**Product brief: portable hand-cranked material lift**

**Who and why**
- Duct fitters, steel erectors and hire firms raise ducts, beams and boxes to the ceiling where no truck or power is at hand.
- One person rolls the lift in, sets it up, loads its forks and cranks the load up.

**Goals and targets**
- Lifts at least 400 kg, centred 400 mm ahead of the back of the forks; stable on a level floor at every height.
- Forks reach 2.6 m, and 3.1 m for high ceilings; the change may be made with the lift empty.
- Forks go down to 200 mm or less, so that loads can be taken off low blocks.
- The load stays wherever cranking stops, and comes down only when cranked down.
- No more than 150 N on each hand, using both hands.
- Set up and stowed by one person without tools.
- Mass 120 kg or less, forks included.

**Must fit**
- Rolls upright through a door opening 2,030 mm high and 900 mm wide, over a 20 mm sill.
- Stowed with the forks off, it stands in a space 1 m deep.
- Can be laid down and rolled into a van without anything sliding out.

**Environment and safety**
- Building sites: dust, knocks, damp, some rain.
- If a rope, chain or strap hangs the load, it must break at no less than five times its working pull.
- For goods only, never people.

**Business**
- 1,500 a year.
- Middle of the market: price matters, but hire firms expect years of use.
- We are a general metal fabricator: cutting, forming, machining, welding, finishing and assembly. Regular suppliers offer castings, forgings, extrusions, mouldings, heat treatment, hydraulics, electrical gear and catalogue parts.

The designer's answer:

**What the load asks**

The brief asks for 400 kg at 400 mm, a moment of 1.57 kN·m. I aim to rate the lift at 454 kg (4,450 N) and 460 mm, or 2.05 kN·m, which leaves some margin over the brief.

Something must stop the lift tipping forward. With the front wheels under the back of the forks, a counterweight 0.6 m behind them would need about 348 kg, nearly three times the whole mass target. So two legs run forward under the load, with casters 857 mm ahead of the carriage's front face. The load stays about 350 mm behind the front wheels even when the casters trail backward.

**Getting 2.6 m out of a 2 m door**

A carriage on a single column is the simplest mast. With 1,940 mm of column and 480 mm kept between the carriage's roller pairs, it could rise 1,460 mm. The tines start at 613 mm, so they would stop at 2.07 m. I therefore put a moving column between the fixed column and the carriage. The strokes are 1,150 mm for the column and 1,212 mm for the carriage, which brings the tines to 2,974 mm.

For high ceilings the forks go in upside down. The tines lie 264.5 mm off the pin, so turning them over adds 529 mm. A second pin hole 461 mm lower brings them down to leg height.

The three members are aluminium extrusions. The section is about 3,250 mm², so 4.9 m weighs some 43 kg; in steel it would be 125 kg. The fins on each moving member's back run inside the lips of the one behind. Fixed column and carriage share a die, and the moving column's die adds a flange to each fin for the top rollers. The columns are sawn, jig-drilled and milled; the shorter carriage is routed.

**Steel rollers on aluminium**

The load hangs 558 mm ahead of the rope that lifts the carriage. Over 480 mm and two rollers a pair, that is 4,450 × 558 / 480 / 2 = 2.6 kN a roller. A 40 mm steel roller, 16 mm wide, then presses on the track with about 400 MPa. The Tresca stress below the surface is about 0.6 of that, 238 MPa, against a yield of 240. A 30 mm roller would give about 275 and dent the track. The top rollers carry only 1.9 kN, so at 30 mm they come to about 245, just over the yield. The mast leans back 2° against its bending.

**Rope, drum and hands**

One 6.4 mm wire rope runs from the drum over a lead pulley on the fixed column, under and over two pulleys on the moving column, round the carriage pulley and up to an anchor on the moving column. Two parts lift the carriage, which rises first. Its up stops then meet the column's stop blocks, and one part lifts everything. With moving parts and friction I take that pull as 5.7 kN. The eye's pressed ferrule usually keeps 90% of the rope's strength, so a fivefold margin asks for 5 × 5.7 / 0.9 = 31.7 kN. A common 7 × 19 rope of this size breaks at 31 kN, so I specify a compacted one, certified at 33 kN or more.

The two upper pulleys stand skewed in windows, to lead the rope through the webs. The lead pulley's back comes within 7 mm of the middle of the 46 mm spool. Each pulley carries up to 11.4 kN on a roller bearing with a static rating of 22 kN. At 6,000 a year the pulleys pay for a mould, in glass-filled nylon with ribs and a slide-formed groove.

The rope's top layer lies at 45 mm radius, so the drum needs 257 N·m. Through 12 and 84 teeth and 200 mm cranks that is 183 N, or 92 N a hand before gear and bearing losses; I estimate 120 N with them. A ratio of 5 would put that near 170 N. The full lift takes about 100 turns.

To hold the load, a self-locking worm would be simple, but it loses over half the work, so the same hand force would take about twice the turns. I use spur gears and a screw brake. The pinion sits on an M24 × 3 thread, and the load screws it against two friction washers and a ratchet wheel that a pawl blocks. Cranking backward eases it. The pinion can travel in 7 mm, more than both 3 mm linings, so wear doesn't open the brake.

**Legs that fold one at a time**

Fixed legs would make the lift about 1.6 m deep. These swing up through 90° on a pivot sleeve, and the same detent pin locks them down or up. Each is a 50 × 75 × 3 mm tube, the same section as the rear arms. With about 1.8 kN at the wheel, 0.83 m from the pivot, it sees about 125 MPa, a good third of its yield. A 4 mm wall would add 2.7 kg to the pair. Inside, the thin walls stand 44 mm apart, so a 3 mm washer beside the 40 mm tail wheel keeps it from sliding about.

Folding the second leg is the awkward moment. On the first leg's tail wheel and the rear casters alone, the centre of gravity lies ahead of the support and the lift falls forward. So each leg socket carries a steady wheel 12 mm above the floor. The corner sinks onto it, and the centre of gravity then lies about 78 mm behind the line of support.

**Making and buying**

Base, legs and forks are sawn S355 tube and laser-cut plate, MIG-welded and powder-coated. This suits 1,500 a year without press tools. The forks' crossbar is twisted by the tines, so it has a 5 mm wall and a plate in each mitre. Shaft, pinion and rollers are turned from alloy steel. Casters, wheels, bearings, rope, pins and screws are catalogue items.

**Order of assembly**

The base gets its casters, steady wheels and legs. The carriage goes into the moving column from below, and both into the fixed column, with the rope reeved on the way. The mast is bolted between the base's lugs, then come winch and struts. The rope is clamped to the drum with four dead turns left on. Push bar, cover, cranks, hold-down bar, forks and their stop pins follow, then a proof load at full height.

**Check against the brief**

- Load: at the brief's 400 kg and 400 mm the roller tracks see at most about 219 MPa against 240. At 454 kg and 460 mm the top rollers' 245 is over, so that rating stays open until their track is eased, say by a shorter column stroke, for which there is height to spare. The forks' worst weld toes are estimated at 250 MPa against 355; to be tested.
- Stability: forward, met with about 350 mm in hand; sideways at full height, to be tested.
- Heights: met, 2,974 mm, and 3,503 mm reversed. The tines point 2° up when empty and about 2° down at full height and load. Round ducts could then roll off, so each tine has a stop pin near its tip. Its handle stands 38 mm high, and a duct that rolls the whole tine drops only 670 × sin 2° = 23 mm, too little to climb it. The pin pulls out to let the forks under a load and fits either way up.
- Lowest forks: met, 153 mm at the heel and 177 mm at the tips.
- Holding and lowering: by the screw brake; to be tested, wet as well as dry.
- Hand force: estimated 120 N a hand; to be tested. One crank alone would take about 240 N.
- No tools: met, with pins throughout. The 18 kg forks are held by hand while their pin is out, and the lift must be rocked to free a leg pin. Whether one person manages both is to be tried.
- Door: met, 1,995 mm high (2,015 on the sill) and 804 mm wide, or up to about 885 mm as the rear casters swivel.
- Sill: legs down, to be tested. The frame clears 47 mm, but the steady wheels must roll over. Legs folded, the 60 mm tail wheels have to be tipped over it, but the brief doesn't ask for that: with its legs down the lift is no wider, so they can stay down through the door.
- Stowed depth: met, about 850 mm.
- Van: met. The lift rolls on two 150 mm wheels on the push bar, and a hook ties the carriage to the fixed column.
- Mass: missed, at an estimated 135 kg. Steel rollers, steady wheels and the winch's cover are part of the price. Some 15 kg must still come off, plus whatever the catches add. The legs are thin already, so it has to come from the 43 kg of extrusions, the base's beam and sockets, and the winch's plates and gear; how thin each may go is to be worked out.
- Rope: not shown. The estimated pull gives 33 × 0.9 / 5.7 = 5.2 against 5, too close for an estimate. A pull above 5.9 kN would miss, so the pull is to be measured and the rope with its eye tested to breaking.
- Years of use on site: not shown. Wear of rope, brake and tracks and fatigue of the welds are to be worked out, and the blackened winch parts tried in the wet.
- Goods only: the model has no sign against lifting people yet; one must be added.
- Cost: not costed; parts and labour at 1,500 a year are to be priced before release.

The worst weak spot is that nothing catches the load if the rope breaks. Carriage and moving column must each get a catch that grips the column behind when the rope goes slack; its hold on aluminium has to be tested, and it adds mass. The rollers also work at about the tracks' yield, so a proof load may bed them in slightly.

The model that follows doesn't have the catches, the rest of the weight saving, the easing of the top rollers' track or the sign yet. Its release waits for all four, and for the tests and pricing above.

design.py (build123d, millimetres) builds the pieces and their assembly, and ends with product, the parts list, where each made piece names the folder of its shop programs. Its other words: bodies: what moves as one, the first standing still; joins: how the copies of a body hold; joints: a tree, each at 0 in the pose drawn; stops: copies that meet at the end of a range; couples: gears, screws, belts and cables; followers: pushed along until they touch; rolls: how it runs on the floor; springs: their two ends; cables: drawn only; order: each copy with the way it comes from, and how far; show: about six seconds of the product at work; along: threaded on before the wire is fixed; carries: the load of its use; yearly: how many are made in a year; spec: the ratings, loads, sizes and flows of such a product. Part 1 of 3:

FILE: design.py
from math import acos, atan2, cos, degrees, pi, radians, sin, tan

from build123d import *


COARSE = {6: 1, 8: 1.25, 10: 1.5, 12: 1.75, 24: 3}  # thread pitches
M8_WASHER, M10_WASHER, M12_WASHER = (16, 8.4, 1.6), (20, 10.5, 2), (24, 13, 2.5)

# Mast profile: x across, y back from the lips; the moving column's die adds a flange to each fin
HALF, WALL, STEP = 97, 6, 58  # half width, wall, distance from member to member
LIP_X, LIP = 71, 8
WEB, BACK = 51, 56  # faces of the web
RIB_X, RIB, TRACK_X, TRACK = 18, 46, 60, 49
FIN_IN, FIN_NECK, FIN_OUT, FIN_HEAD, FIN_TIP = 61, 69, 73, 68, 104  # interlocking fins
FLANGE_X, FLANGE_Y, FLANGE_T, FLANGE_GAP = 89, 98, 7, (17, 38)  # the top rollers run on it; it is notched for the low ones
TRACK_MID = (LIP + TRACK) / 2
FIN_Y, FIN_MID = STEP + TRACK_MID, (FIN_IN + FIN_OUT) / 2
COLUMN, CARRIAGE_L, FOOT = 1940, 1020, 58
LEAN = 2  # the mast leans back
NOTCH, NOTCH_W, NOTCH_X, NOTCH_CORNER = 43, 24, 78.5, 8  # the lips are cut away in front of the top bracket
CARRIAGE_STROKE, COLUMN_STROKE = 1212, 1150  # shared so that no steel roller dents its aluminium track
CARRIAGE_FIN_L = COLUMN - NOTCH + 15 - CARRIAGE_STROKE  # the fins run out under the top bracket, and the carriage rises past it
RUN_OUT_R, THIN_L, THIN_R, THIN_Y = 100, 85, 10, FIN_HEAD - 2  # they end in a wide sweep, thinned there to their necks

# Rollers and stops in the tracks
NEEDLE_BORE, NEEDLE_D, NEEDLE_W, NEEDLE_SET = 16, 22, 12, 1.2  # needle bearing HK 1612, pressed in under the middle of the tread
ROLLER_D, TOP_ROLLER_D, ROLLER_W, ROLLER_EDGE, ROLLER_BORE = 40, 30, 16, 0.6, NEEDLE_D - 0.03  # the cup's seat is reamed to N7
SHIM = 30, 10.5, 1.5  # picked from 0.5 to 2.5 thick, to leave the extrusions 0.5 of play a side
SHOULDER, ROLLER_HEAD, ROLLER_M, ROLLER_NECK, SOCKET_KEY = (NEEDLE_BORE - 0.03, NEEDLE_SET + NEEDLE_W + 0.3), (21, 2), 10, 9.02, (8, 6)
ROLLER_THREAD, TOP_ROLLER_THREAD = SHIM[2] + FIN_OUT - FIN_IN, 23
STOP_W, STOP_D, STOP_H = 16, 30, 30
STOP_X, STOP_Y, STOP_REACH = HALF - WALL - STOP_W / 2, LIP + STOP_D / 2, (STOP_H + ROLLER_D) / 2
LOW_ROLLER, TOP_ROLLER = STOP_H + ROLLER_D / 2, (FLANGE_Y - STEP - TOP_ROLLER_D / 2 - 0.5, 1920)
MOVING_STOPS, FIXED_STOPS = (STOP_H / 2, 1880), (STOP_H / 2, LOW_ROLLER + COLUMN_STROKE + STOP_REACH)
UP_STOP_H, UP_STOP_SCREWS = 100, (-35, 0)  # on the carriage's fins; they meet the upper stop blocks and lift the column
UP_STOP_SUNK = 3  # their screws go in from outside, and lie this deep, so that the thread fills the fin
UP_STOP = MOVING_STOPS[1] - (STOP_H + UP_STOP_H) / 2 - CARRIAGE_STROKE
CARRIAGE_ROLLERS = LOW_ROLLER, UP_STOP - (UP_STOP_H + ROLLER_D) / 2 - 3

# Pulleys; the top ones stand skewed in a window and lead the rope through the web
ROPE, PULLEY_D, PULLEY_RIM, PULLEY_WALL, ROPE_R, PULLEY_RIBS, PULLEY_RIB = 6.4, 118, 14, 4, 55, 32, 2.4
BEARING_BORE, BEARING_D, BEARING_W, RACE_W, PULLEY_SEAT = 17, 40, 20, 21, 39.9  # roller bearing NUTR 17
PULLEY_FRONT, PULLEY_BACK, PULLEY_LIP = BEARING_W / 2 + 1.2, BEARING_W / 2 + 2, 1.5
GUARD_T, GUARD_IN, GUARD_FLAT, GUARD_R, GUARD_ARC, GUARD_STEM, GUARD_RIM, GUARD_EYE = 2, 60.5, 12, 48, 60, 20, 16, (32, 12.5)
BUSH_FLANGE, BUSH_SEAT = (32, 2.5), (BEARING_BORE - 0.02, RACE_W - 0.2, 12.2)
SEAT = RACE_W / 2 + BUSH_FLANGE[1] + GUARD_T  # from a pulley's middle to its mount
GUARD_REACH = SEAT + GUARD_RIM / 2
TOP_PULLEY, SKEW = 1830, 28
WINDOW_X, WINDOW_H, WINDOW_R = (-59, 30), 132, 5
MOUNT_T, MOUNT_R, MOUNT_H, MOUNT_WING, MOUNT_POST, MOUNT_ARM = 10, 15, 100, 42, 25, (112, 72, 100)
MOUNT_SCREWS = (46, -32), (46, 32), (40, 86), (-40, 86)  # the upper two lie behind the top bracket
BAR_W, BAR_T, BAR_ENDS, BAR_SCREWS = 75, 12, (-210, 22), (107, 190)
CARRIAGE_PULLEY, LOW_PULLEY, LOW_PULLEY_BOLT = 335, 130, 40  # behind the webs

# Lead pulley on the fixed column: skewed further, so that its back stands over the drum
LEAD_AT, LEAD_SKEW, LEAD_WINDOW_X = (17, 70.5), 55, (-9, 43)
LEAD_PLATE_T, LEAD_PLATE_X, LEAD_PLATE_H, LEAD_SCREWS = 8, (-38, FIN_IN - 1), 200, [(x, s * 86) for x in (-28, 46) for s in (-1, 1)]
LEAD_LUG_T, LEAD_LUG_H, LEAD_LUG_END = 12, 120, 20
LEAD_LUG_FOOT = (LEAD_AT[1] - BACK - LEAD_PLATE_T + (SEAT + LEAD_LUG_T / 2) * cos(radians(LEAD_SKEW))) / sin(radians(LEAD_SKEW))

# Head of the moving column
BRACKET_T, BRACKET_R, BRACKET_H, BRACKET_BACK, HEAD_BOLT = 4, 6, 38, 45, (23, 1914)
ANCHOR_T, ANCHOR_H, ANCHOR_X, ANCHOR_FRONT = 4, 40, -42, 1
THIMBLE, ANCHOR_SLEEVE, EYE_SEAT = (25, 17.5, 9), (25, 12.5), (17, 10)  # the sleeve's shoulder keeps the eye in line
TAB_T, TAB_W, TAB_OUT = 3, 40, 35
HEAD_LOW, EYE_X = COLUMN - NOTCH - HEAD_BOLT[1], ANCHOR_X - ANCHOR_T - EYE_SEAT[1] / 2

# Openings in the carriage: x, z, width, height, corner radius
CARRIAGE_SLOTS = (-39, 877, 38, 38, 6), (39, 866, 40, 20, 10), (41, 320, 20, 50, 10)
ACCESS_X, ACCESS_Z, DRAIN_Z = 40, 61, 14
RELEASE_X, LEAD_IN = -27, 5  # the hole under the slot cover, and the lips' lead-in for the forks
PAD_AT, PAD_SIZE = (-40, 873), (36, 50, 6)

# Forks, about their pin
FORK_PINS, PIN_D, PIN_HOLE, LINCH_X = (787, 326), 12, 12.5, 2.5
UPRIGHT, UPRIGHT_Y, UPRIGHT_TOP = (140, 50, 4), -10, 24
FORK_TUBE, TINE_WALL, FORK_DROP, CROSSBAR_L, TINE_L = (40, 65), 3, 264.5, 554, 670
CROSSBAR_WALL, MITRE_T, CAP_T, FORK_VENT = 5, 5, 4, 10  # the tines twist the crossbar: a thick wall and plates in the joints keep it square
MITRE_SET = MITRE_T / 2 / sin(radians(45))
TINE_STOP_Z = TINE_L - 25  # the stop pin goes through both walls, from either side
FORK_PAD = 180, 80, 8
LUG_T, LUG_W, LUG_ENDS, LUG_TAPER = 12, 40, (-217, 170), 15  # the lugs lie behind the lips
UPRIGHT_L = UPRIGHT_TOP + FORK_DROP + FORK_TUBE[1] / 2
FORK_BACK = UPRIGHT_Y - UPRIGHT[1] / 2 - FORK_PAD[2]
FORK_STOPS = (FORK_PINS[1] + LUG_ENDS[0] - STOP_H / 2,)  # unpinned forks land here, in line with the lower hole
LOAD, LOAD_CENTRE, ROPE_PULL = 4450, 460, 5700  # the pull is that of the upper stage, with forks, carriage, column and friction

# Base and legs
DECK, PLATE_T = 152, 6  # top of beam and legs
BEAM, BEAM_Y = (80, 80, 4), 270
LEG_X, LEG_TUBE, LEG_TAIL, LEG_REACH = 348, (50, 75, 3), 116, 815
TOE_H, TOE_L, TOE_R, TONGUE = 21, 80, 20, (56, 74)  # the caster plate's tongue shuts the slope behind the toe
PIVOT_Y, PIVOT_DROP = -53, 22
LOCK_HOLE, STOW_HOLE = (98, PIVOT_DROP - LEG_TUBE[1] / 2), 50  # from the pivot
LEG_SLEEVE, LEG_SLEEVE_L, PIVOT_HOLE = (18, 2.5), 60.6, 18.5  # the leg turns on a sleeve
TAIL_WHEEL, TAIL_AXLE, TAIL_FIT = (60, 40), 20, 0.06  # it reaches the floor when the leg is folded; the lock pin goes through its axle
TAIL_CUT = 20  # the tail's lower corner is cut away, so that the wheel meets the floor first as the leg folds
# A steady wheel in each socket clears the floor under load, and carries its corner while the leg is unpinned
STEADY_WHEEL, STEADY_AXLE, STEADY_GAP = (125, 50), 15, 12
STEADY_AT = 190, STEADY_GAP + STEADY_WHEEL[0] / 2 + PIVOT_DROP - DECK  # from the pivot, behind the swing of the leg's tail
SOCKET, SOCKET_TOP, SOCKET_ENDS, SOCKET_OPEN, NOTCH_R = (60, 110, 4), 27, (-27, 375), 260, 6
SOCKET_VENTS, BEAM_L = (60, 310), 2 * LEG_X - SOCKET[0]
ARM_TUBE, ARM_AT, ARM_L, SPLAY = (50, 75, 3), (124, 244), 420, 36
TIE_Y, STABILISER, STABILISER_AT, STABILISER_HOLE = 297, (82, 75), (10, 70), (55, 50)
TIE_L = 2 * (ARM_AT[0] + (TIE_Y - ARM_AT[1]) * tan(radians(SPLAY)) - ARM_TUBE[0] / 2 / cos(radians(SPLAY)))
BASE_BOLTS, LUG_FRONT, LUG_TOP = (50, 175), 184, 250
# The mast lugs are welded on a gauge 0.5 wider than the fins, and stand here as the bolts draw them up
STRUT_TAB, STRUT_TAB_AT, STRUT_TAB_HOLES = (50, 70), (327, 528), (50, 16)
CASTER_PLATE, CASTER_HOLES, CASTER_T, CASTER_HEAD = (100, 115), 76, 5, 18  # 4 x 4.5 inch top plate, holes 3 x 3 inch
FRONT_CASTER, REAR_CASTER, TRAIL = (LEG_X, -857), (352, 582), 28
CASTER_WHEEL, REAR_PLATE_T = (100, 50), 10
FRONT_TOP, REAR_TOP = DECK - TOE_H - PLATE_T, DECK - REAR_PLATE_T
STRUT_D, STRUT_WALL, STRUT_FLAT, STRUT_EYE, STRUT_HOLE, STRUT_R, STRUT_KNEE = 22, 2.5, 32, 16, 10.5, 44, 50

# Winch, in y and z of the fixed column
SIDE_T, SIDE_CORNER, SIDE_SIZE = 4, (68, 888), (270, 376)
SIDE_OUT = FIN_OUT + SIDE_T
WINCH_BOLTS = 1018, 1240  # the lower pair also holds the struts
TIE_RODS, TIE_ROD, TIE_TAP = [(180, 1248), (322, 962), (322, 1090), (120, 904)], 16, 20
ARM_RODS, COVER_RODS = TIE_RODS[1:3], [(TIE_RODS[0], 0), (TIE_RODS[1], -90), (TIE_RODS[3], 180)]  # those of the push arms; those of the cover, and their turn
COVER_X, COVER_T, COVER_R, COVER_HOLE, COVER_GAP = 35, 1.5, 3, 7, 2
MODULE, PINION_TEETH, GEAR_TEETH, SHIFT, BACKLASH, MESH = 3, 12, 84, 0.3, 0.25, 70
DRUM_AT = Vector(188, 1035)
SHAFT_AT = DRUM_AT + Vector(MODULE * (PINION_TEETH + GEAR_TEETH) / 2, 0).rotate(Axis.Z, MESH)
SHAFT_BUSH, DRUM_BUSH, BUSH_LIP = (20, 26, 16), (16, 22, 25), 3  # flanged bushes: bore, outside, length
JOURNAL, AXLE_D = SHAFT_BUSH[0] - 0.05, DRUM_BUSH[0] - 0.05
HUB_D, HUB_L, SPOOL, SPOOL_L, CHEEK, GEAR_X, GEAR_T, GEAR_HOLES = 30, 139, (60, 8), 46, (140, 8), 2, 12, (10, 36, 91)
CHEEK_X, HUB_HOLE, SPOOL_BEAD = GEAR_X - SPOOL_L - CHEEK[1], HUB_D + 0.3, 5
TAIL_SLOT, CLAMP_R, CLAMP_SCREWS, CLAMP_W, CLAMP_T, CLAMP_WINDOW, VENT_R = (35, 58, 9), 61, 8, 16, 6, (42, 24), 20
WOUND_R, TOP_LAYER_R = 40, 45  # mean and greatest radius of the rope's three layers
PINION_X, PINION_W, PINION_NECK, PINION_L, PINION_BORE_L, BRAKE_THREAD = -4, 19, 30, 54, 11.5, (24, COARSE[24])
BRAKE_D, BRAKE_T, DISC_T, LINING_T, BRAKE_BORE = 60, 6, 5.8, 3, BRAKE_THREAD[0] + 0.5
TAKE_UP, BACK_OFF = 2 * LINING_T + 1, 1  # the pinion can screw in by more than both linings, and out as far as its spacer
PINION_THREAD = PINION_BORE_L + 1.5 * BRAKE_THREAD[1], PINION_L - TAKE_UP
TAP_LEAD = 2.5 * BRAKE_THREAD[1]  # the inner end of the pinion's thread isn't full, and the shaft's never reaches it
SPACER_TUBE, CIRCLIP, CIRCLIP_GROOVE, CIRCLIP_X = (25, 2), (23.2, 19, 1.2), 1.3, -65  # circlip DIN 471 20, next to the bush where the shaft hardly bends
PINION_SPACER_L = PINION_X - BACK_OFF - CIRCLIP_X
LINING_X = PINION_X + PINION_L
RATCHET_X = LINING_X + LINING_T
COLLAR_X = RATCHET_X + DISC_T + LINING_T
COLLAR_SEAT, CRANK_SQUARE, SHAFT_END, RELIEF = (30, 25), 14, 126, (19.6, 6, 9.6, 2.65)
RATCHET_TEETH, RATCHET_R = 20, (35, 42)
PAWL_AT, PAWL_TAIL, PAWL_SPRING_AT = Vector(-48, 39), Vector(-9, -24), Vector(-97, 15)
POST, SPRING_PIN, PAWL_SPRING = (20, 14, 8.5), 4, (0.7, 7)
SPRING_X = (RATCHET_X + SIDE_OUT) / 2
CRANK_X, CRANK_T, CRANK_W, CRANK_R, CRANK_KNEES, CRANK_SET, CRANK_BEND = 101, 6, 30, 200, (28, 104), 44, 8
GRIP_L, GRIP_D, SPINDLE_D, SPINDLE_L, SPINDLE_HEAD, RIVET, RIVET_HEAD = 90, (24, 28), 14, 87, (18, 3), 10, (14, 3)
CRANK_SPACER_L = CRANK_X - (FIN_OUT - BUSH_LIP + SHAFT_BUSH[2]) - 0.7

# Push bar, hold-down bar and manual canister
PUSH_AT, PUSH_TUBE, PUSH_HALF, PUSH_GRIP_L, PUSH_GRIP_BORE = (385, 868), (20, 2.5), 246, 114, 19.4
LOADING_WHEEL, WASHER_T = (150, 40), 3
WHEEL_X = SIDE_OUT + SIDE_T + WASHER_T
WHEEL_PIN_X = WHEEL_X + LOADING_WHEEL[1] + WASHER_T + 2.3
HOLD_Z, HOLD_X, HOLD_L, HOLD_TAIL, HOLD_TIP, HOLD_ROD, HOLD_R = 222, 116, 382, 20, 92, 10, 14
HOLD_PARKED, HOLD_SHUT, HOLD_PULL, HOOK_HOLE = 9, 27, 8, 12
HOOK_COLLAR = 20, HOLD_ROD + 0.2, 2  # it lies on the wall and keeps the hook out of the roller track
HANDLE_OUT, HANDLE_Z, HANDLE_ROD, HANDLE_R = 35, (14, 116), 8, 12
HOLD_PIVOT, HOLD_ENDS, CLIP, CLIP_GROOVE, HOLD_SPRING = 16, (-88, 127), (12, 1.3), 1.5, (1.6, 22)  # between the fins
CLIPS_X = -FIN_OUT - HOLD_PULL - CLIP[1], 4 - FIN_IN
HOLD_SPRING_L = FIN_IN - CLIPS_X[1] - CLIP[1]
CANISTER_D, CANISTER_ENDS, CANISTER_Z, CANISTER_SCREW = 45, (-160, 143), 300, 34

# Centre lines of the bent plates
WEB_MID = (WEB + BACK) / 2
MOUNT_Y = BACK - WEB_MID + MOUNT_T / 2
MOUNT_KNEE = Vector((SEAT + MOUNT_T / 2 - MOUNT_Y * cos(radians(SKEW))) / sin(radians(SKEW)), MOUNT_Y)
MOUNT_LINE = [(FIN_IN - 1, MOUNT_Y), MOUNT_KNEE, MOUNT_KNEE + Vector(-MOUNT_WING, 0).rotate(Axis.Z, -SKEW)]
EAR_X, EAR_Y = HALF - WALL - BRACKET_T / 2, BRACKET_BACK - BRACKET_T / 2
BRACKET_LINE = [(-EAR_X, LIP + 1), (-EAR_X, EAR_Y), (EAR_X, EAR_Y), (EAR_X, LIP + 1)]
ANCHOR_LEFT, ANCHOR_BACK = WALL + BRACKET_T - HALF, BRACKET_BACK - BRACKET_T
ANCHOR_LINE = [(ANCHOR_LEFT + ANCHOR_T / 2, ANCHOR_BACK - BRACKET_R), (ANCHOR_LEFT + ANCHOR_T / 2, ANCHOR_FRONT + ANCHOR_T / 2),
               (ANCHOR_X - ANCHOR_T / 2, ANCHOR_FRONT + ANCHOR_T / 2), (ANCHOR_X - ANCHOR_T / 2, ANCHOR_BACK)]
SLEEVE_L = ANCHOR_X - ANCHOR_LEFT - 2 * ANCHOR_T
TONGUE_KNEE = Vector(PIVOT_Y - LEG_REACH + TOE_L - FRONT_CASTER[1] - PLATE_T / 2 * tan(radians(22.5)), PLATE_T / 2)
TONGUE_LINE = [(0, PLATE_T / 2), TONGUE_KNEE, TONGUE_KNEE + Vector(TONGUE[1], 0).rotate(Axis.Z, -45)]
TAB_LINE = [(TAB_T / 2, HEAD_LOW), (TAB_T / 2, HEAD_LOW + BRACKET_H - TAB_T / 2), (TAB_OUT, HEAD_LOW + BRACKET_H - TAB_T / 2)]
CRANK_LINE = [(-CRANK_W / 2, CRANK_T / 2), (CRANK_KNEES[0], CRANK_T / 2), (CRANK_KNEES[1], CRANK_SET + CRANK_T / 2), (CRANK_R + CRANK_W / 2, CRANK_SET + CRANK_T / 2)]
COVER_TOP, COVER_BACK, COVER_LAP, COVER_W = TIE_RODS[0][1] + (TIE_ROD + COVER_T) / 2, TIE_RODS[1][0] + (TIE_ROD + COVER_T) / 2, 12, 144
COVER_H, COVER_NOTCH = TIE_RODS[0][1] - TIE_RODS[3][1] + TIE_ROD + COVER_T, (FIN_TIP - BACK, COVER_W / 2 - FIN_IN + COVER_GAP)
COVER_LINE = [(TIE_RODS[0][0] - COVER_LAP - COVER_BACK, 0), (0, 0), (0, -COVER_H), (BACK + COVER_GAP - COVER_BACK, -COVER_H)]

# Frames
SIDES, UP = (-1, 1), (Align.CENTER, Align.CENTER, Align.MIN)
FLIP, FORWARD, REARWARD, SIDE_VIEW = Rot(180, 0, 0), Rot(90, 0, 0), Rot(-90, 0, 0), Location(Plane.YZ)
CARRIAGE = Pos(0, 0, FOOT) * Rot(-LEAN, 0, 0)
MOVING, FIXED = CARRIAGE * Pos(0, STEP), CARRIAGE * Pos(0, 2 * STEP)
WINCH = FIXED * SIDE_VIEW
DRUM, SHAFT = WINCH * Pos(DRUM_AT), WINCH * Pos(SHAFT_AT)
FORKS = CARRIAGE * Pos(0, TRACK_MID, FORK_PINS[0])
HOLD = WINCH * Pos(FIN_Y, HOLD_Z) * Rot(0, 0, HOLD_PARKED)
STRUT_FOOT = Vector(0, STRUT_TAB_AT[1], DECK + ARM_TUBE[1] + STRUT_TAB_HOLES[0])
STRUT_RUN = (FIXED * Pos(0, FIN_Y, WINCH_BOLTS[0])).position - STRUT_FOOT
STRUT_SET = STRUT_TAB_AT[0] - SIDE_OUT - STRUT_D
STRUT_LINE = [(0, -STRUT_EYE), (0, STRUT_KNEE), (STRUT_SET, STRUT_RUN.length - STRUT_KNEE), (STRUT_SET, STRUT_RUN.length + STRUT_EYE)]
ROD_LINE = [(-HOLD_TAIL, HOLD_X), (HOLD_L, HOLD_X), (HOLD_L, HOLD_TIP)]
HANDLE_LINE = [(HANDLE_Z[0], 0), (HANDLE_Z[0], HANDLE_OUT - HANDLE_ROD / 2), (HANDLE_Z[1], HANDLE_OUT - HANDLE_ROD / 2), (HANDLE_Z[1], 0)]


def side(s, x, y, z):
    """A place on side s of the lift, facing outward."""
    return Pos(s * x, y, z) * Rot(0, 90 * s, 0)


def hook_at(angle, ahead=0):
    """y and z of the hold-down bar's hook on a member that stands so far ahead of the fixed column."""
    return ahead + FIN_Y - HOLD_L * sin(radians(angle)), HOLD_Z + HOLD_L * cos(radians(angle))


# Features that several pieces share
def turned(*outline):
    """A solid of revolution about z, from (radius, z) corners."""
    with BuildPart() as p:
        with BuildSketch(Plane.XZ):
            Polygon(*outline, align=None)
        revolve(axis=Axis.Z)
    return p.part


def ring(d, bore, length):
    with BuildPart() as p:
        Cylinder(d / 2, length, align=UP)
        Hole(bore / 2)
    return p.part


def round_tube(d, wall, length):
    return ring(d, d - 2 * wall, length)


def box_tube(w, h, wall, length):
    with BuildPart() as p:
        with BuildSketch():
            RectangleRounded(w, h, 2 * wall)
            RectangleRounded(w - 2 * wall, h - 2 * wall, wall, mode=Mode.SUBTRACT)
        extrude(amount=length)
    return p.part

def bent_plate(line, t, radius, width):
    with BuildPart() as p:
        with BuildSketch():
            with BuildLine():
                FilletPolyline(*line, radius=radius + t / 2)
            trace(line_width=t)
        extrude(amount=width / 2, both=True)
    return p.part


def bent_rod(line, d, radius):
    with BuildPart() as p:
        with BuildLine() as path:
            FilletPolyline(*line, radius=radius)
        with BuildSketch(Plane(line[0], z_dir=Vector(line[1]) - Vector(line[0]))):
            Circle(d / 2)
        sweep(path=path.wire())
    return p.part


def holed(blank, holes):
    """Drills holes, each (place facing out of the work, diameter, depth, {tap, ream, countersink, blind})."""
    with BuildPart() as p:
        add(blank)
        for place, d, depth, more in holes:
            with Locations(place):
                if "countersink" in more:
                    CounterSinkHole(d / 2, more["countersink"] / 2, depth, 90)
                else:
                    Hole(d / 2, depth)
            if "blind" in more:  # it ends in the drill's point, and a tap drill runs on
                core, end = (round(d - COARSE[d], 1) / 2, depth + 2 * COARSE[d]) if "tap" in more else (d / 2, depth)
                add(place * turned((0, 0), (core, 0), (core, -end), (0, -end - 0.6 * core)), mode=Mode.SUBTRACT)
    return p.part

def gear_sketch(teeth, shift):
    pitch, angle = MODULE * teeth / 2, radians(20)
    base, root, tip = pitch * cos(angle), pitch - (1.25 - shift) * MODULE, pitch + (1 + shift) * MODULE
    start = max(base, root + 0.3 * MODULE)
    flank = []
    for r in (start + (tip - start) * i / 4 for i in range(5)):
        roll = acos(base / r)
        half = (pi / 2 + 2 * shift * tan(angle)) / teeth - BACKLASH / 2 / pitch + tan(angle) - angle - tan(roll) + roll
        flank.append(Vector(r * cos(half), r * sin(half)))
    foot = Vector(root - 0.3, 0).rotate(Axis.Z, degrees(atan2(flank[0].Y, flank[0].X) + 0.4 / root))
    with BuildSketch() as tooth:
        with BuildLine():
            Polyline((foot.X, 0), foot, flank[0])
            Spline(*flank)
            Line(flank[-1], (flank[-1].X, 0))
            mirror(about=Plane.XZ)
        make_face()
    with BuildSketch() as s:
        Circle(root)
        with PolarLocations(0, teeth):
            add(tooth.sketch)
    return s.sketch


def double_d(d, flats):
    with BuildSketch() as s:
        Circle(d / 2)
        Rectangle(d, flats, mode=Mode.INTERSECT)
    return s.sketch


# Mast
def mast_section(flanged=False):
    tip = ([(FIN_OUT, FLANGE_Y), (FLANGE_X, FLANGE_Y), (FLANGE_X, FLANGE_Y + FLANGE_T), (FIN_IN, FLANGE_Y + FLANGE_T)] if flanged
           else [(FIN_OUT, FIN_TIP), (FIN_IN, FIN_TIP)])
    half = [(RIB_X - 3, RIB), (RIB_X, WEB), (TRACK_X - 2, WEB), (TRACK_X, TRACK), (HALF - WALL, TRACK), (HALF - WALL, LIP),
            (LIP_X, LIP), (LIP_X, 0), (HALF, 0), (HALF, BACK), (FIN_NECK, BACK), (FIN_NECK, FIN_HEAD), (FIN_OUT, FIN_HEAD), *tip, (FIN_IN, BACK)]
    with BuildSketch() as s:
        Polygon(*half, *[(-x, y) for x, y in reversed(half)], align=None)
        fillet(s.vertices(), 1)
    return s.sketch


def fin_holes(heights, d, **more):
    return [(side(s, FIN_OUT, FIN_Y, z), d, FIN_OUT - FIN_IN, more) for s in SIDES for z in heights]


def wall_holes(places, d, sides=SIDES, **more):
    return [(side(s, HALF, y, z), d, WALL, more) for s in sides for y, z in places]


def web_holes(places, d, **more):
    return [(Pos(x, WEB, z) * FORWARD, d, BACK - WEB, more) for x, z in places]


def bar_holes(pulley, sense):
    """For a pulley bar's screws, and a recess for the tip of its pulley's bolt."""
    return ([(Pos(0, RIB, pulley + sense * z) * FORWARD, 11, BACK - RIB, {"countersink": 22.4}) for z in BAR_SCREWS]
            + [(Pos(0, BACK, pulley) * REARWARD, 13, 3, {"blind": True})])


def stop_holes(heights):
    return wall_holes([(STOP_Y, z) for z in heights], 9, countersink=17.9)


def mount_holes(screws):
    return web_holes([(x, TOP_PULLEY + z) for x, z in screws], 10.5)


CARRIAGE_HOLES = (fin_holes(CARRIAGE_ROLLERS, ROLLER_M, tap=ROLLER_M) + bar_holes(CARRIAGE_PULLEY, -1)
                  + wall_holes([(TRACK_MID, z) for z in FORK_PINS], PIN_HOLE) + stop_holes(FORK_STOPS)
                  + fin_holes([UP_STOP + z for z in UP_STOP_SCREWS], 8, tap=8)
                  + wall_holes([hook_at(HOLD_SHUT, 2 * STEP)], HOOK_HOLE, [1])
                  + web_holes([(s * ACCESS_X, DRAIN_Z) for s in SIDES], 9) + web_holes([(ACCESS_X, ACCESS_Z)], 11)
                  + web_holes([(-ACCESS_X, ACCESS_Z), (RELEASE_X, ACCESS_Z)], 9))
MOVING_HOLES = (stop_holes(MOVING_STOPS) + mount_holes(MOUNT_SCREWS) + fin_holes([LOW_ROLLER], ROLLER_M, tap=ROLLER_M) + bar_holes(LOW_PULLEY, 1)
                + wall_holes([HEAD_BOLT], 13) + web_holes([PAD_AT], 10.5))
FIXED_HOLES = (stop_holes(FIXED_STOPS) + mount_holes(LEAD_SCREWS) + wall_holes([TOP_ROLLER], 10.2) + fin_holes(BASE_BOLTS, 13) + fin_holes(WINCH_BOLTS, 11)
               + fin_holes([HOLD_Z], HOLD_PIVOT + 0.5) + wall_holes([hook_at(HOLD_PARKED)], HOOK_HOLE, [1])
               + [(Pos(s * FIN_MID, FIN_TIP, CANISTER_Z + CANISTER_SCREW) * REARWARD, 6, 15, {"tap": 6, "blind": True}) for s in SIDES])
NOTCHES = [(Pos(s * x, y, z) * turn, *size) for s in SIDES for x, y, z, turn, *size in [  # width, height, corner radius, depth
    (NOTCH_X, 0, COLUMN - (NOTCH - NOTCH_CORNER) / 2, FORWARD, NOTCH_W, NOTCH + NOTCH_CORNER, NOTCH_CORNER, 2 * LIP),
    (FIN_OUT + FLANGE_GAP[0] / 2, FLANGE_Y + FLANGE_T, LOW_ROLLER, REARWARD, *FLANGE_GAP, 1, 2 * FLANGE_T)]]


def column_blank(section, window):
    with BuildPart() as p:
        extrude(section, COLUMN, dir=(0, 0, 1))
        with BuildSketch(Plane.XZ.offset(-BACK)):
            with Locations((sum(window) / 2, TOP_PULLEY)):
                RectangleRounded(window[1] - window[0], WINDOW_H, WINDOW_R)
        extrude(amount=BACK, mode=Mode.SUBTRACT)
    return p.part


def make_fixed_column():
    return holed(column_blank(mast_section(), LEAD_WINDOW_X), FIXED_HOLES)


def make_moving_column():
    with BuildPart() as p:
        add(column_blank(mast_section(flanged=True), WINDOW_X))
        for place, w, h, r, depth in NOTCHES:
            with BuildSketch(place):
                RectangleRounded(w, h, r)
            extrude(amount=-depth, mode=Mode.SUBTRACT)
    return holed(p.part, MOVING_HOLES)


def opening_sketch(w, h, r):
    return RectangleRounded(w, h, r, mode=Mode.PRIVATE) if 2 * r < min(w, h) - 0.01 else SlotOverall(max(w, h), min(w, h), rotation=90 * (h > w), mode=Mode.PRIVATE)


def make_carriage():
    openings = [Pos(x, z) * opening_sketch(*size) for x, z, *size in CARRIAGE_SLOTS]
    with BuildPart() as p:
        extrude(mast_section(), CARRIAGE_L, dir=(0, 0, 1))
        with BuildSketch(Plane.XZ.offset(-BACK)):
            add(openings)
        extrude(amount=BACK, mode=Mode.SUBTRACT)
        with BuildSketch(Plane.XZ.offset(-LIP)):
            with Locations((0, CARRIAGE_L - LEAD_IN / 2)):
                Trapezoid(2 * (LIP_X + LEAD_IN), LEAD_IN, 45, rotation=180)
        extrude(amount=LIP, mode=Mode.SUBTRACT)
        with BuildSketch(Plane.XZ.offset(-FIN_TIP)):
            with Locations([(s * (FIN_NECK + 2 * THIN_R), CARRIAGE_FIN_L) for s in SIDES]):
                RectangleRounded(4 * THIN_R, THIN_L, THIN_R, align=(Align.CENTER, Align.MAX))
        extrude(amount=FIN_TIP - THIN_Y, mode=Mode.SUBTRACT)
        with BuildSketch(Plane.YZ):
            with Locations((BACK + RUN_OUT_R, CARRIAGE_FIN_L)):
                Circle(RUN_OUT_R)
                Rectangle(2 * RUN_OUT_R, CARRIAGE_L, align=(Align.CENTER, Align.MIN))
        extrude(amount=HALF, both=True, mode=Mode.SUBTRACT)
    return holed(p.part, CARRIAGE_HOLES)


def make_guide_roller(d=ROLLER_D):
    """Its face stands proud of the bolt's head and guides the mast sideways."""
    with BuildPart() as p:
        Cylinder(d / 2, ROLLER_W, align=UP)
        chamfer(p.edges().filter_by(GeomType.CIRCLE).group_by(Axis.Z)[-1], ROLLER_EDGE)
        Hole(ROLLER_BORE / 2)
    return p.part


def make_top_roller():
    return make_guide_roller(TOP_ROLLER_D)


def make_roller_bolt(length=ROLLER_THREAD):
    with BuildPart() as p:
        top, neck, r, pitch = SHOULDER[1] + ROLLER_HEAD[1], ROLLER_NECK / 2, ROLLER_M / 2, COARSE[ROLLER_M]
        add(turned((0, -length), (r, -length), (r, -pitch), (neck, -pitch), (neck, 0), (SHOULDER[0] / 2, 0),
                   (SHOULDER[0] / 2, SHOULDER[1]), (ROLLER_HEAD[0] / 2, SHOULDER[1]), (ROLLER_HEAD[0] / 2, top), (0, top)))
        with BuildSketch(Plane.XY.offset(top)):
            RegularPolygon(SOCKET_KEY[0] / 2, 6, major_radius=False)
        extrude(amount=-SOCKET_KEY[1], mode=Mode.SUBTRACT)
    return p.part


def make_top_roller_bolt():
    return make_roller_bolt(TOP_ROLLER_THREAD)


STOP_HOLES = [(side(1, STOP_W / 2, 0, 0), 8, STOP_W, {"tap": 8})]
UP_STOP_HOLES = [(side(1, STOP_W / 2, 0, z), 9, STOP_W, {"countersink": 17.9 + 2 * UP_STOP_SUNK}) for z in UP_STOP_SCREWS]


def make_stop_block(height=STOP_H, holes=STOP_HOLES):
    with BuildPart() as p:
        with BuildSketch():
            RectangleRounded(STOP_W, STOP_D, 2)
        extrude(amount=height / 2, both=True)
    return holed(p.part, holes)


def make_up_stop():
    return make_stop_block(UP_STOP_H, UP_STOP_HOLES)


def make_pulley():
    """A lip, staked hot over the bearing, keeps it against the shoulder."""
    rim, half, floor, hub, seat = PULLEY_D / 2, PULLEY_RIM / 2, ROPE_R - ROPE / 2, BEARING_D / 2 + PULLEY_WALL, PULLEY_SEAT / 2
    groove, mouth = ROPE / 2 + 0.3, ROPE / 2 + 1.7
    with BuildPart() as p:
        with BuildSketch(Plane.XZ):
            with BuildLine():
                Polyline((ROPE_R, groove), (rim, mouth), (rim, half), (hub, half), (hub - 0.3, PULLEY_FRONT), (seat - PULLEY_LIP, PULLEY_FRONT), (seat - PULLEY_LIP, BEARING_W / 2),
                         (seat, BEARING_W / 2), (seat, -BEARING_W / 2), (seat - 3, -BEARING_W / 2), (seat - 3, -PULLEY_BACK), (hub - 0.3, -PULLEY_BACK), (hub, -half),
                         (rim, -half), (rim, -mouth), (ROPE_R, -groove))
                ThreePointArc((ROPE_R, -groove), (floor, 0), (ROPE_R, groove))
            make_face()
        revolve(axis=Axis.Z)
        with BuildSketch(Plane.XY.offset(-half)):  # cored and ribbed from behind
            Circle(floor - PULLEY_WALL + 0.3)
            Circle(hub, mode=Mode.SUBTRACT)
            with PolarLocations(rim / 2, PULLEY_RIBS):
                Rectangle(rim, PULLEY_RIB, mode=Mode.SUBTRACT)
        extrude(amount=PULLEY_RIM - PULLEY_WALL, taper=1, mode=Mode.SUBTRACT)
    return p.part


def make_pulley_bush():
    r, top, bore, flange = BUSH_SEAT[0] / 2, BUSH_SEAT[1], BUSH_SEAT[2] / 2, BUSH_FLANGE[0] / 2
    return turned((bore, -BUSH_FLANGE[1]), (flange, -BUSH_FLANGE[1]), (flange, 0), (r, 0), (r, top - 0.5), (r - 0.5, top), (bore, top))


def make_rope_guard():
    with BuildPart() as p:
        mid = GUARD_IN + GUARD_T / 2
        add(SIDE_VIEW * bent_plate([(0, GUARD_T / 2), (mid, GUARD_T / 2), (mid, GUARD_REACH)], GUARD_T, GUARD_T, GUARD_STEM))
        Cylinder(GUARD_EYE[0] / 2, GUARD_T, align=UP)
        with BuildSketch(Plane.XY.offset(GUARD_REACH)):
            with BuildLine():
                Line((-GUARD_FLAT, mid), (GUARD_FLAT, mid))
                for s in SIDES:
                    JernArc((s * GUARD_FLAT, mid), (s, 0), GUARD_R + GUARD_T / 2, -s * GUARD_ARC)
            trace(line_width=GUARD_T)
        extrude(amount=GUARD_RIM, dir=(0, 0, -1))
        Hole(GUARD_EYE[1] / 2)
    return p.part


SKEWED = Rot(0, 0, -SKEW) * FORWARD
MOUNT_HOLES = [(SKEWED * Pos(0, 0, -SEAT), 12.2, MOUNT_T, {})] + [(Pos(x, BACK - WEB_MID, z) * FORWARD, 10, MOUNT_T, {"tap": 10}) for x, z in MOUNT_SCREWS]


def mount_arm_sketch():
    """From the edge by the fin: a post beside the window and an arm above it."""
    reach, low, top = MOUNT_ARM
    with BuildSketch() as s:
        Polygon((0, 0), (MOUNT_POST, 0), (MOUNT_POST, low), (reach, low), (reach, top), (0, top), align=None)
        fillet(s.vertices().filter_by_position(Axis.Y, low, top), 6)
    return s.sketch


def make_top_pulley_mount():
    with BuildPart() as p:
        add(bent_plate(MOUNT_LINE, MOUNT_T, MOUNT_R, MOUNT_H))
        with BuildSketch(Plane((MOUNT_LINE[0][0], BACK - WEB_MID, 0), x_dir=(-1, 0, 0), z_dir=(0, 1, 0))):
            add(mount_arm_sketch())
        extrude(amount=MOUNT_T)
    return holed(p.part, MOUNT_HOLES)


LEAD_PLATE_HOLES = [(Pos(x, z, LEAD_PLATE_T), 10, LEAD_PLATE_T, {"tap": 10}) for x, z in LEAD_SCREWS]
LEAD_LUG_HOLES = [(Pos(0, 0, LEAD_LUG_T / 2), 12, LEAD_LUG_T, {"tap": 12})]


def make_lead_pulley_plate():
    with BuildPart() as p:
        with BuildSketch() as s:
            with Locations((sum(LEAD_PLATE_X) / 2, 0)):
                Rectangle(LEAD_PLATE_X[1] - LEAD_PLATE_X[0], LEAD_PLATE_H)
            with Locations((LEAD_WINDOW_X[1], 0)):
                Rectangle(2 * FIN_IN, WINDOW_H, align=(Align.MAX, Align.CENTER), mode=Mode.SUBTRACT)
            fillet(s.vertices(), WINDOW_R)
        extrude(amount=LEAD_PLATE_T)
    return holed(p.part, LEAD_PLATE_HOLES)


def make_lead_pulley_lug():
    with BuildPart() as p:
        with Locations((-LEAD_LUG_END, 0)):
            Box(LEAD_LUG_H, LEAD_LUG_H, LEAD_LUG_T, align=(Align.MIN, Align.CENTER, Align.CENTER))
        split(bisect_by=Plane(Pos(LEAD_LUG_FOOT, 0) * Rot(0, LEAD_SKEW, 0)), keep=Keep.BOTTOM)
    return holed(p.part, LEAD_LUG_HOLES)


BAR_HOLES = [(Pos(0, y, BAR_T), d, BAR_T, {"tap": d}) for y, d in [(0, 12), *[(-y, 10) for y in BAR_SCREWS]]]


def make_pulley_bar():
    with BuildPart() as p:
        with Locations((0, sum(BAR_ENDS) / 2)):
            Box(BAR_W, BAR_ENDS[1] - BAR_ENDS[0], BAR_T, align=UP)
    return holed(p.part, BAR_HOLES)


BRACKET_HOLES = [(side(s, HALF - WALL, HEAD_BOLT[0], -HEAD_LOW - BRACKET_H / 2), 13, BRACKET_T, {}) for s in SIDES]
ANCHOR_HOLES = [(side(s, s * x, HEAD_BOLT[0], HEAD_BOLT[1] - COLUMN + ANCHOR_H / 2), 13, ANCHOR_T, {}) for s, x in zip(SIDES, (ANCHOR_LEFT, ANCHOR_X))]
TAB_HOLES = [(side(-1, 0, 0, 0), 13, TAB_T, {})]


def make_top_bracket():
    return holed(bent_plate(BRACKET_LINE, BRACKET_T, BRACKET_R, BRACKET_H), BRACKET_HOLES)


def make_anchor_box():
    return holed(bent_plate(ANCHOR_LINE, ANCHOR_T, ANCHOR_T, ANCHOR_H), ANCHOR_HOLES)


def make_anchor_sleeve():
    r, bore, seat, step = ANCHOR_SLEEVE[0] / 2, ANCHOR_SLEEVE[1] / 2, EYE_SEAT[0] / 2, SLEEVE_L - EYE_SEAT[1]
    return turned((bore, 0), (r, 0), (r, step), (seat, step), (seat, SLEEVE_L), (bore, SLEEVE_L))


def make_top_tab():
    return holed(bent_plate(TAB_LINE, TAB_T, TAB_T, TAB_W), TAB_HOLES)


def make_rub_pad():
    """Keeps slack rope off the web."""
    with BuildPart() as p:
        with BuildSketch():
            RectangleRounded(*PAD_SIZE[:2], 4)
            Circle(5.25, mode=Mode.SUBTRACT)
        extrude(amount=PAD_SIZE[2])
    return p.part


def make_slot_cover():
    with BuildPart() as p:
        with BuildSketch() as s:
            Polygon((-9, -9), (20, -9), (20, 24), (8, 9), (-9, 9), align=None)
            fillet(s.vertices().group_by(Axis.X)[0], 8)
            fillet(s.vertices().group_by(Axis.X)[-1], 1.5)
            Circle(4.25, mode=Mode.SUBTRACT)
        extrude(amount=COVER_T)
    return p.part


# Forks
UPRIGHT_HOLES = [(side(s, UPRIGHT[0] / 2, -UPRIGHT_Y, UPRIGHT_L - UPRIGHT_TOP), 13, UPRIGHT[2], {}) for s in SIDES]


def make_fork_upright():
    return holed(box_tube(*UPRIGHT, UPRIGHT_L), UPRIGHT_HOLES)


def make_fork_lug():
    """Its ends carry the load's moment, either way up, and are tapered to find the track."""
    (low, top), w = LUG_ENDS, LUG_W / 2
    half = [(w - LEAD_IN, low), (w, low + LUG_TAPER), (w, top - LUG_TAPER), (w - LEAD_IN, top)]
    with BuildPart() as p:
        with BuildSketch():
            Polygon(*half, *[(-y, z) for y, z in reversed(half)], align=None)
            Circle(PIN_HOLE / 2, mode=Mode.SUBTRACT)
        extrude(amount=LUG_T)
    return p.part


def make_fork_pad():
    with BuildPart() as p:
        with BuildSketch():
            RectangleRounded(*FORK_PAD[:2], 4)
        extrude(amount=FORK_PAD[2])
    return p.part


def make_upright_cap():
    with BuildPart() as p:
        with BuildSketch():
            RectangleRounded(*UPRIGHT[:2], 2 * UPRIGHT[2])
            Circle(FORK_VENT / 2, mode=Mode.SUBTRACT)
        extrude(amount=CAP_T)
    return p.part

def make_fork_crossbar():
    with BuildPart() as p:
        add(Pos(0, 0, -FORK_TUBE[0]) * box_tube(*FORK_TUBE, CROSSBAR_WALL, CROSSBAR_L + 2 * FORK_TUBE[0]))
        split(bisect_by=Plane((0, 0, MITRE_SET), z_dir=(1, 0, 1)))
        split(bisect_by=Plane((0, 0, CROSSBAR_L - MITRE_SET), z_dir=(1, 0, -1)))
    return p.part


def make_mitre_plate():
    """It lies between crossbar and tine, and its welds are ground flush."""
    with BuildPart() as p:
        with BuildSketch():
            RectangleRounded(FORK_TUBE[0] / sin(radians(45)), FORK_TUBE[1], 2 * TINE_WALL)
            Circle(FORK_VENT / 2, mode=Mode.SUBTRACT)
        extrude(amount=MITRE_T)
    return p.part

TINE_HOLES = [(Pos(0, FORK_TUBE[1] / 2, TINE_STOP_Z) * REARWARD, PIN_HOLE, FORK_TUBE[1], {})]


def make_tine():
    with BuildPart() as p:
        add(Pos(0, 0, -FORK_TUBE[0]) * box_tube(*FORK_TUBE, TINE_WALL, TINE_L + FORK_TUBE[0]))
        split(bisect_by=Plane((0, 0, MITRE_SET), z_dir=(1, 0, 1)))
    return holed(p.part, TINE_HOLES)


# Base and legs
def make_cross_beam():
    return holed(box_tube(*BEAM, BEAM_L), BEAM_HOLES)


def make_rear_arm():
    return box_tube(*ARM_TUBE, ARM_L)


def make_tie_plate():
    with BuildPart() as p:
        with BuildSketch():
            Trapezoid(TIE_L + PLATE_T * tan(radians(SPLAY)), PLATE_T, 90 - SPLAY, rotation=180)
        extrude(amount=ARM_TUBE[1])
    return p.part


def make_mast_lug():
    front, low, back, top = BEAM_Y - BEAM[0] / 2, DECK - BEAM[1], TIE_Y - PLATE_T / 2, DECK + ARM_TUBE[1]
    with BuildPart() as p:
        with BuildSketch() as s:
            Polygon((LUG_FRONT, low), (front, low), (front, DECK), (back, DECK), (back, top), (front, LUG_TOP), (LUG_FRONT, LUG_TOP), align=None)
            fillet(s.vertices().group_by(Axis.X)[0], 10)
            with Locations([(SIDE_VIEW.inverse() * WINCH * Pos(FIN_Y, z)).position for z in BASE_BOLTS]):
                Circle(6.5, mode=Mode.SUBTRACT)
        extrude(amount=PLATE_T)
    return p.part


def make_stabiliser_plate():
    with BuildPart() as p:
        with BuildSketch():
            Rectangle(*STABILISER, align=Align.MIN)
            with Locations(STABILISER_HOLE):
                Circle(6.5, mode=Mode.SUBTRACT)
        extrude(amount=PLATE_T)
    return p.part


def make_strut_tab():
    with BuildPart() as p:
        with BuildSketch() as s:
            Rectangle(*STRUT_TAB, align=(Align.CENTER, Align.MIN))
            fillet(s.vertices().group_by(Axis.Y)[-1], 15)
            for z, d in zip(STRUT_TAB_HOLES, (11, 9)):
                with Locations((0, z)):
                    Circle(d / 2, mode=Mode.SUBTRACT)
        extrude(amount=PLATE_T)
    return p.part


BEAM_HOLES = [(Pos(0, -BEAM[1] / 2, BEAM_L / 2) * FORWARD, 8, BEAM[2], {})]  # vent
CORNERS = [(x * CASTER_HOLES / 2, y * CASTER_HOLES / 2) for y in SIDES for x in SIDES]
REAR_PLATE_HOLES = [(Pos(*CORNERS[0], REAR_PLATE_T), 8, REAR_PLATE_T, {"tap": 8})]  # under the arm


def caster_plate(corners, t):
    with BuildPart() as p:
        with BuildSketch():
            RectangleRounded(*CASTER_PLATE, 5)
            with Locations(corners):
                Circle(4.5, mode=Mode.SUBTRACT)
        extrude(amount=t)
    return p.part


def make_front_caster_plate():
    with BuildPart() as p:
        add(caster_plate(CORNERS, PLATE_T))
        add(SIDE_VIEW * bent_plate(TONGUE_LINE, PLATE_T, TOE_R - PLATE_T, TONGUE[0]))
    return p.part


def make_rear_caster_plate():
    return holed(caster_plate(CORNERS[1:], REAR_PLATE_T), REAR_PLATE_HOLES)


SOCKET_HOLES = ([(side(s, SOCKET[0] / 2, y, z), d, SOCKET[2], {}) for s in SIDES for y, z, d in [(0, 0, PIVOT_HOLE), (*LOCK_HOLE, PIN_HOLE), (0, -STOW_HOLE, PIN_HOLE)]]
                + [(Pos(0, y, SOCKET_TOP), 8, SOCKET[2], {}) for y in SOCKET_VENTS] + [(side(1, SOCKET[0] / 2, *STEADY_AT), STEADY_AXLE, SOCKET[0], {"ream": STEADY_AXLE})])
LEG_HOLES = [(side(s, LEG_TUBE[0] / 2, y, z), d, LEG_TUBE[2], more) for s in SIDES
             for y, z, d, more in [(0, 0, PIVOT_HOLE, {}), (*LOCK_HOLE, TAIL_AXLE, {"ream": TAIL_AXLE}), (STOW_HOLE, 0, PIN_HOLE, {})]]
TOE_LINE = [(-LEG_REACH, PIVOT_DROP - TOE_H), (TOE_L - LEG_REACH, PIVOT_DROP - TOE_H), (TOE_L - LEG_REACH + LEG_TUBE[1] - TOE_H, PIVOT_DROP - LEG_TUBE[1])]


def make_leg_socket():
    """About the leg's pivot. Top and bottom are notched so that the leg can swing up, and for the steady wheel."""
    with BuildPart() as p:
        add(Pos(0, SOCKET_ENDS[1], SOCKET_TOP - SOCKET[1] / 2) * FORWARD * box_tube(*SOCKET, SOCKET_ENDS[1] - SOCKET_ENDS[0]))
        for z, end in (SOCKET_TOP, PIVOT_DROP), (SOCKET_TOP - SOCKET[1], SOCKET_OPEN):
            with BuildSketch(Plane.XY.offset(z)):
                with Locations((0, end)):
                    RectangleRounded(SOCKET[0] - 2 * SOCKET[2], SOCKET_ENDS[1], NOTCH_R, align=(Align.CENTER, Align.MAX))
            extrude(amount=2 * SOCKET[2], both=True, mode=Mode.SUBTRACT)
    return holed(p.part, SOCKET_HOLES)


def make_leg():
    """About its pivot."""
    with BuildPart() as p:
        add(Pos(0, LEG_TAIL, PIVOT_DROP - LEG_TUBE[1] / 2) * FORWARD * box_tube(*LEG_TUBE, LEG_TAIL + LEG_REACH))
        with BuildSketch(Plane.YZ) as s:
            Polygon(*TOE_LINE, (-LEG_REACH, TOE_LINE[2][1]), align=None)
            fillet(s.vertices().sort_by_distance(TOE_LINE[1])[0], TOE_R)
            with Locations((LEG_TAIL, TOE_LINE[2][1])):
                Polygon((0, 0), (0, TAIL_CUT), (-TAIL_CUT, 0), align=None)
        extrude(amount=LEG_TUBE[0], both=True, mode=Mode.SUBTRACT)
    return holed(p.part, LEG_HOLES)


def make_leg_sleeve():
    return round_tube(*LEG_SLEEVE, LEG_SLEEVE_L)


def make_tail_axle():
    r, length = (TAIL_AXLE + TAIL_FIT) / 2, LEG_TUBE[0]
    return turned((PIN_HOLE / 2, 0), (r, 0), (r, length - 0.5), (r - 0.5, length), (PIN_HOLE / 2, length))


def make_steady_axle():
    r, length = (STEADY_AXLE + TAIL_FIT) / 2, SOCKET[0]
    return turned((0, 0), (r, 0), (r, length - 0.5), (r - 0.5, length), (0, length))


def make_strut():
    """Both ends are pressed flat, flush with one side of the tube."""
    w, taper = STRUT_WALL, 1.2 * STRUT_D
    wide, edge = pi * (STRUT_D - w) / 2 + w, w - STRUT_D / 2
    with BuildPart() as end:
        with BuildSketch(Plane.XY.offset(-STRUT_EYE)):
            with Locations((edge, 0)):
                SlotOverall(wide, 2 * w, rotation=90)
        extrude(amount=STRUT_FLAT)
        for inset, mode in (0, Mode.ADD), (2 * w - 0.02, Mode.SUBTRACT):
            with BuildSketch(Plane.XY.offset(STRUT_FLAT - STRUT_EYE)):
                with Locations((edge, 0)):
                    SlotOverall(wide - inset, 2 * w - inset, rotation=90)
            with BuildSketch(Plane.XY.offset(STRUT_FLAT - STRUT_EYE + taper)):
                SlotOverall(STRUT_D - inset + 0.02, STRUT_D - inset, rotation=90)
            loft(ruled=True, mode=mode)
        with Locations(side(1, 0, 0, 0)):
            Hole(STRUT_HOLE / 2, STRUT_D)
    start = STRUT_FLAT - STRUT_EYE + taper
    line = [(0, start), *STRUT_LINE[1:3], (STRUT_SET, STRUT_RUN.length - start)]
    with BuildPart() as p:
        add(FORWARD * bent_rod(line, STRUT_D - 0.02, STRUT_R))
        add(FORWARD * bent_rod(line, STRUT_D - 2 * w - 0.02, STRUT_R), mode=Mode.SUBTRACT)
        with Locations(Pos(), Pos(STRUT_SET, 0, STRUT_RUN.length) * Rot(0, 180, 0)):
            add(end.part)
        with Locations(side(1, STRUT_SET / 2, 0, STRUT_RUN.length / 2) * Rot(0, degrees(atan2(STRUT_SET, STRUT_RUN.length - 2 * STRUT_KNEE)), 0)):
            Cylinder(2, STRUT_D, align=UP, mode=Mode.SUBTRACT)  # drain for the plating bath
    return p.part


# Winch
SIDE_HOLES = [(Pos(SHAFT_AT) * Pos(0, 0, SIDE_T), SHAFT_BUSH[1], SIDE_T, {"ream": SHAFT_BUSH[1]}),
              (Pos(SHAFT_AT + PAWL_SPRING_AT) * Pos(0, 0, SIDE_T), SPRING_PIN, SIDE_T, {})]


def make_winch_plate():
    with BuildPart() as p:
        with BuildSketch():
            with Locations(SIDE_CORNER):
                RectangleRounded(*SIDE_SIZE, 15, align=(Align.MIN, Align.MIN))
            with Locations(*TIE_RODS, DRUM_AT, *[(FIN_Y, z) for z in WINCH_BOLTS]):
                Circle(5.25, mode=Mode.SUBTRACT)
            with Locations(SHAFT_AT + PAWL_AT):
                Circle(POST[2] / 2, mode=Mode.SUBTRACT)
            with Locations(DRUM_AT + (0, CLAMP_R)):  # the rope is clamped through this window
                SlotOverall(*CLAMP_WINDOW, mode=Mode.SUBTRACT)
        extrude(amount=SIDE_T)
    return holed(p.part, SIDE_HOLES)


END_TAPS = [(Pos(0, 0, s * FIN_OUT) * Rot(90 - 90 * s, 0, 0), 10, TIE_TAP, {"tap": 10, "blind": True}) for s in SIDES]
TIE_ROD_HOLES = END_TAPS + [(Pos(0, TIE_ROD / 2, s * COVER_X) * REARWARD, 6, TIE_ROD, {"tap": 6}) for s in SIDES]


def make_tie_rod():
    with BuildPart() as p:
        Box(TIE_ROD, TIE_ROD, 2 * FIN_OUT)
    return holed(p.part, TIE_ROD_HOLES)


def make_drum_axle():
    with BuildPart() as p:
        Cylinder(AXLE_D / 2, 2 * FIN_OUT)
    return holed(p.part, END_TAPS)


def make_drum_hub():
    return ring(HUB_D, DRUM_BUSH[1], HUB_L)


def make_spool():
    return round_tube(*SPOOL, SPOOL_L)


CHEEK_HOLES = [(Pos(s * CLAMP_SCREWS, CLAMP_R, CHEEK[1]), 6, CHEEK[1], {"tap": 6}) for s in SIDES] + [(Pos(0, -VENT_R, CHEEK[1]), 3, CHEEK[1], {})]


def make_drum_cheek():
    with BuildPart() as p:
        with BuildSketch():
            Circle(CHEEK[0] / 2)
            Circle(HUB_HOLE / 2, mode=Mode.SUBTRACT)
            with Locations((0, (TAIL_SLOT[0] + TAIL_SLOT[1]) / 2)):
                SlotOverall(TAIL_SLOT[1] - TAIL_SLOT[0], TAIL_SLOT[2], rotation=90, mode=Mode.SUBTRACT)
        extrude(amount=CHEEK[1])
    return holed(p.part, CHEEK_HOLES)


def gear_holes_sketch():
    count, d, radius = GEAR_HOLES
    with BuildSketch() as s:
        Circle(HUB_HOLE / 2)
        with PolarLocations(radius, count):
            Circle(d / 2)
    return s.sketch


def make_drum_gear():
    with BuildPart() as p:
        extrude(gear_sketch(GEAR_TEETH, -SHIFT), GEAR_T, dir=(0, 0, 1))
        extrude(gear_holes_sketch(), GEAR_T, dir=(0, 0, 1), mode=Mode.SUBTRACT)
    return p.part


def make_rope_clamp():
    with BuildPart() as p:
        with BuildSketch():
            SlotCenterToCenter(2 * CLAMP_SCREWS, CLAMP_W)
            with GridLocations(2 * CLAMP_SCREWS, 0, 2, 1):
                Circle(3.3, mode=Mode.SUBTRACT)
        extrude(amount=CLAMP_T)
    return p.part


STUD_X, SHAFT_SHOULDER, THREAD_X = CRANK_X + CRANK_T - 0.5, FIN_OUT - BUSH_LIP - 0.2, (PINION_X + PINION_THREAD[0] + TAP_LEAD + TAKE_UP, LINING_X)
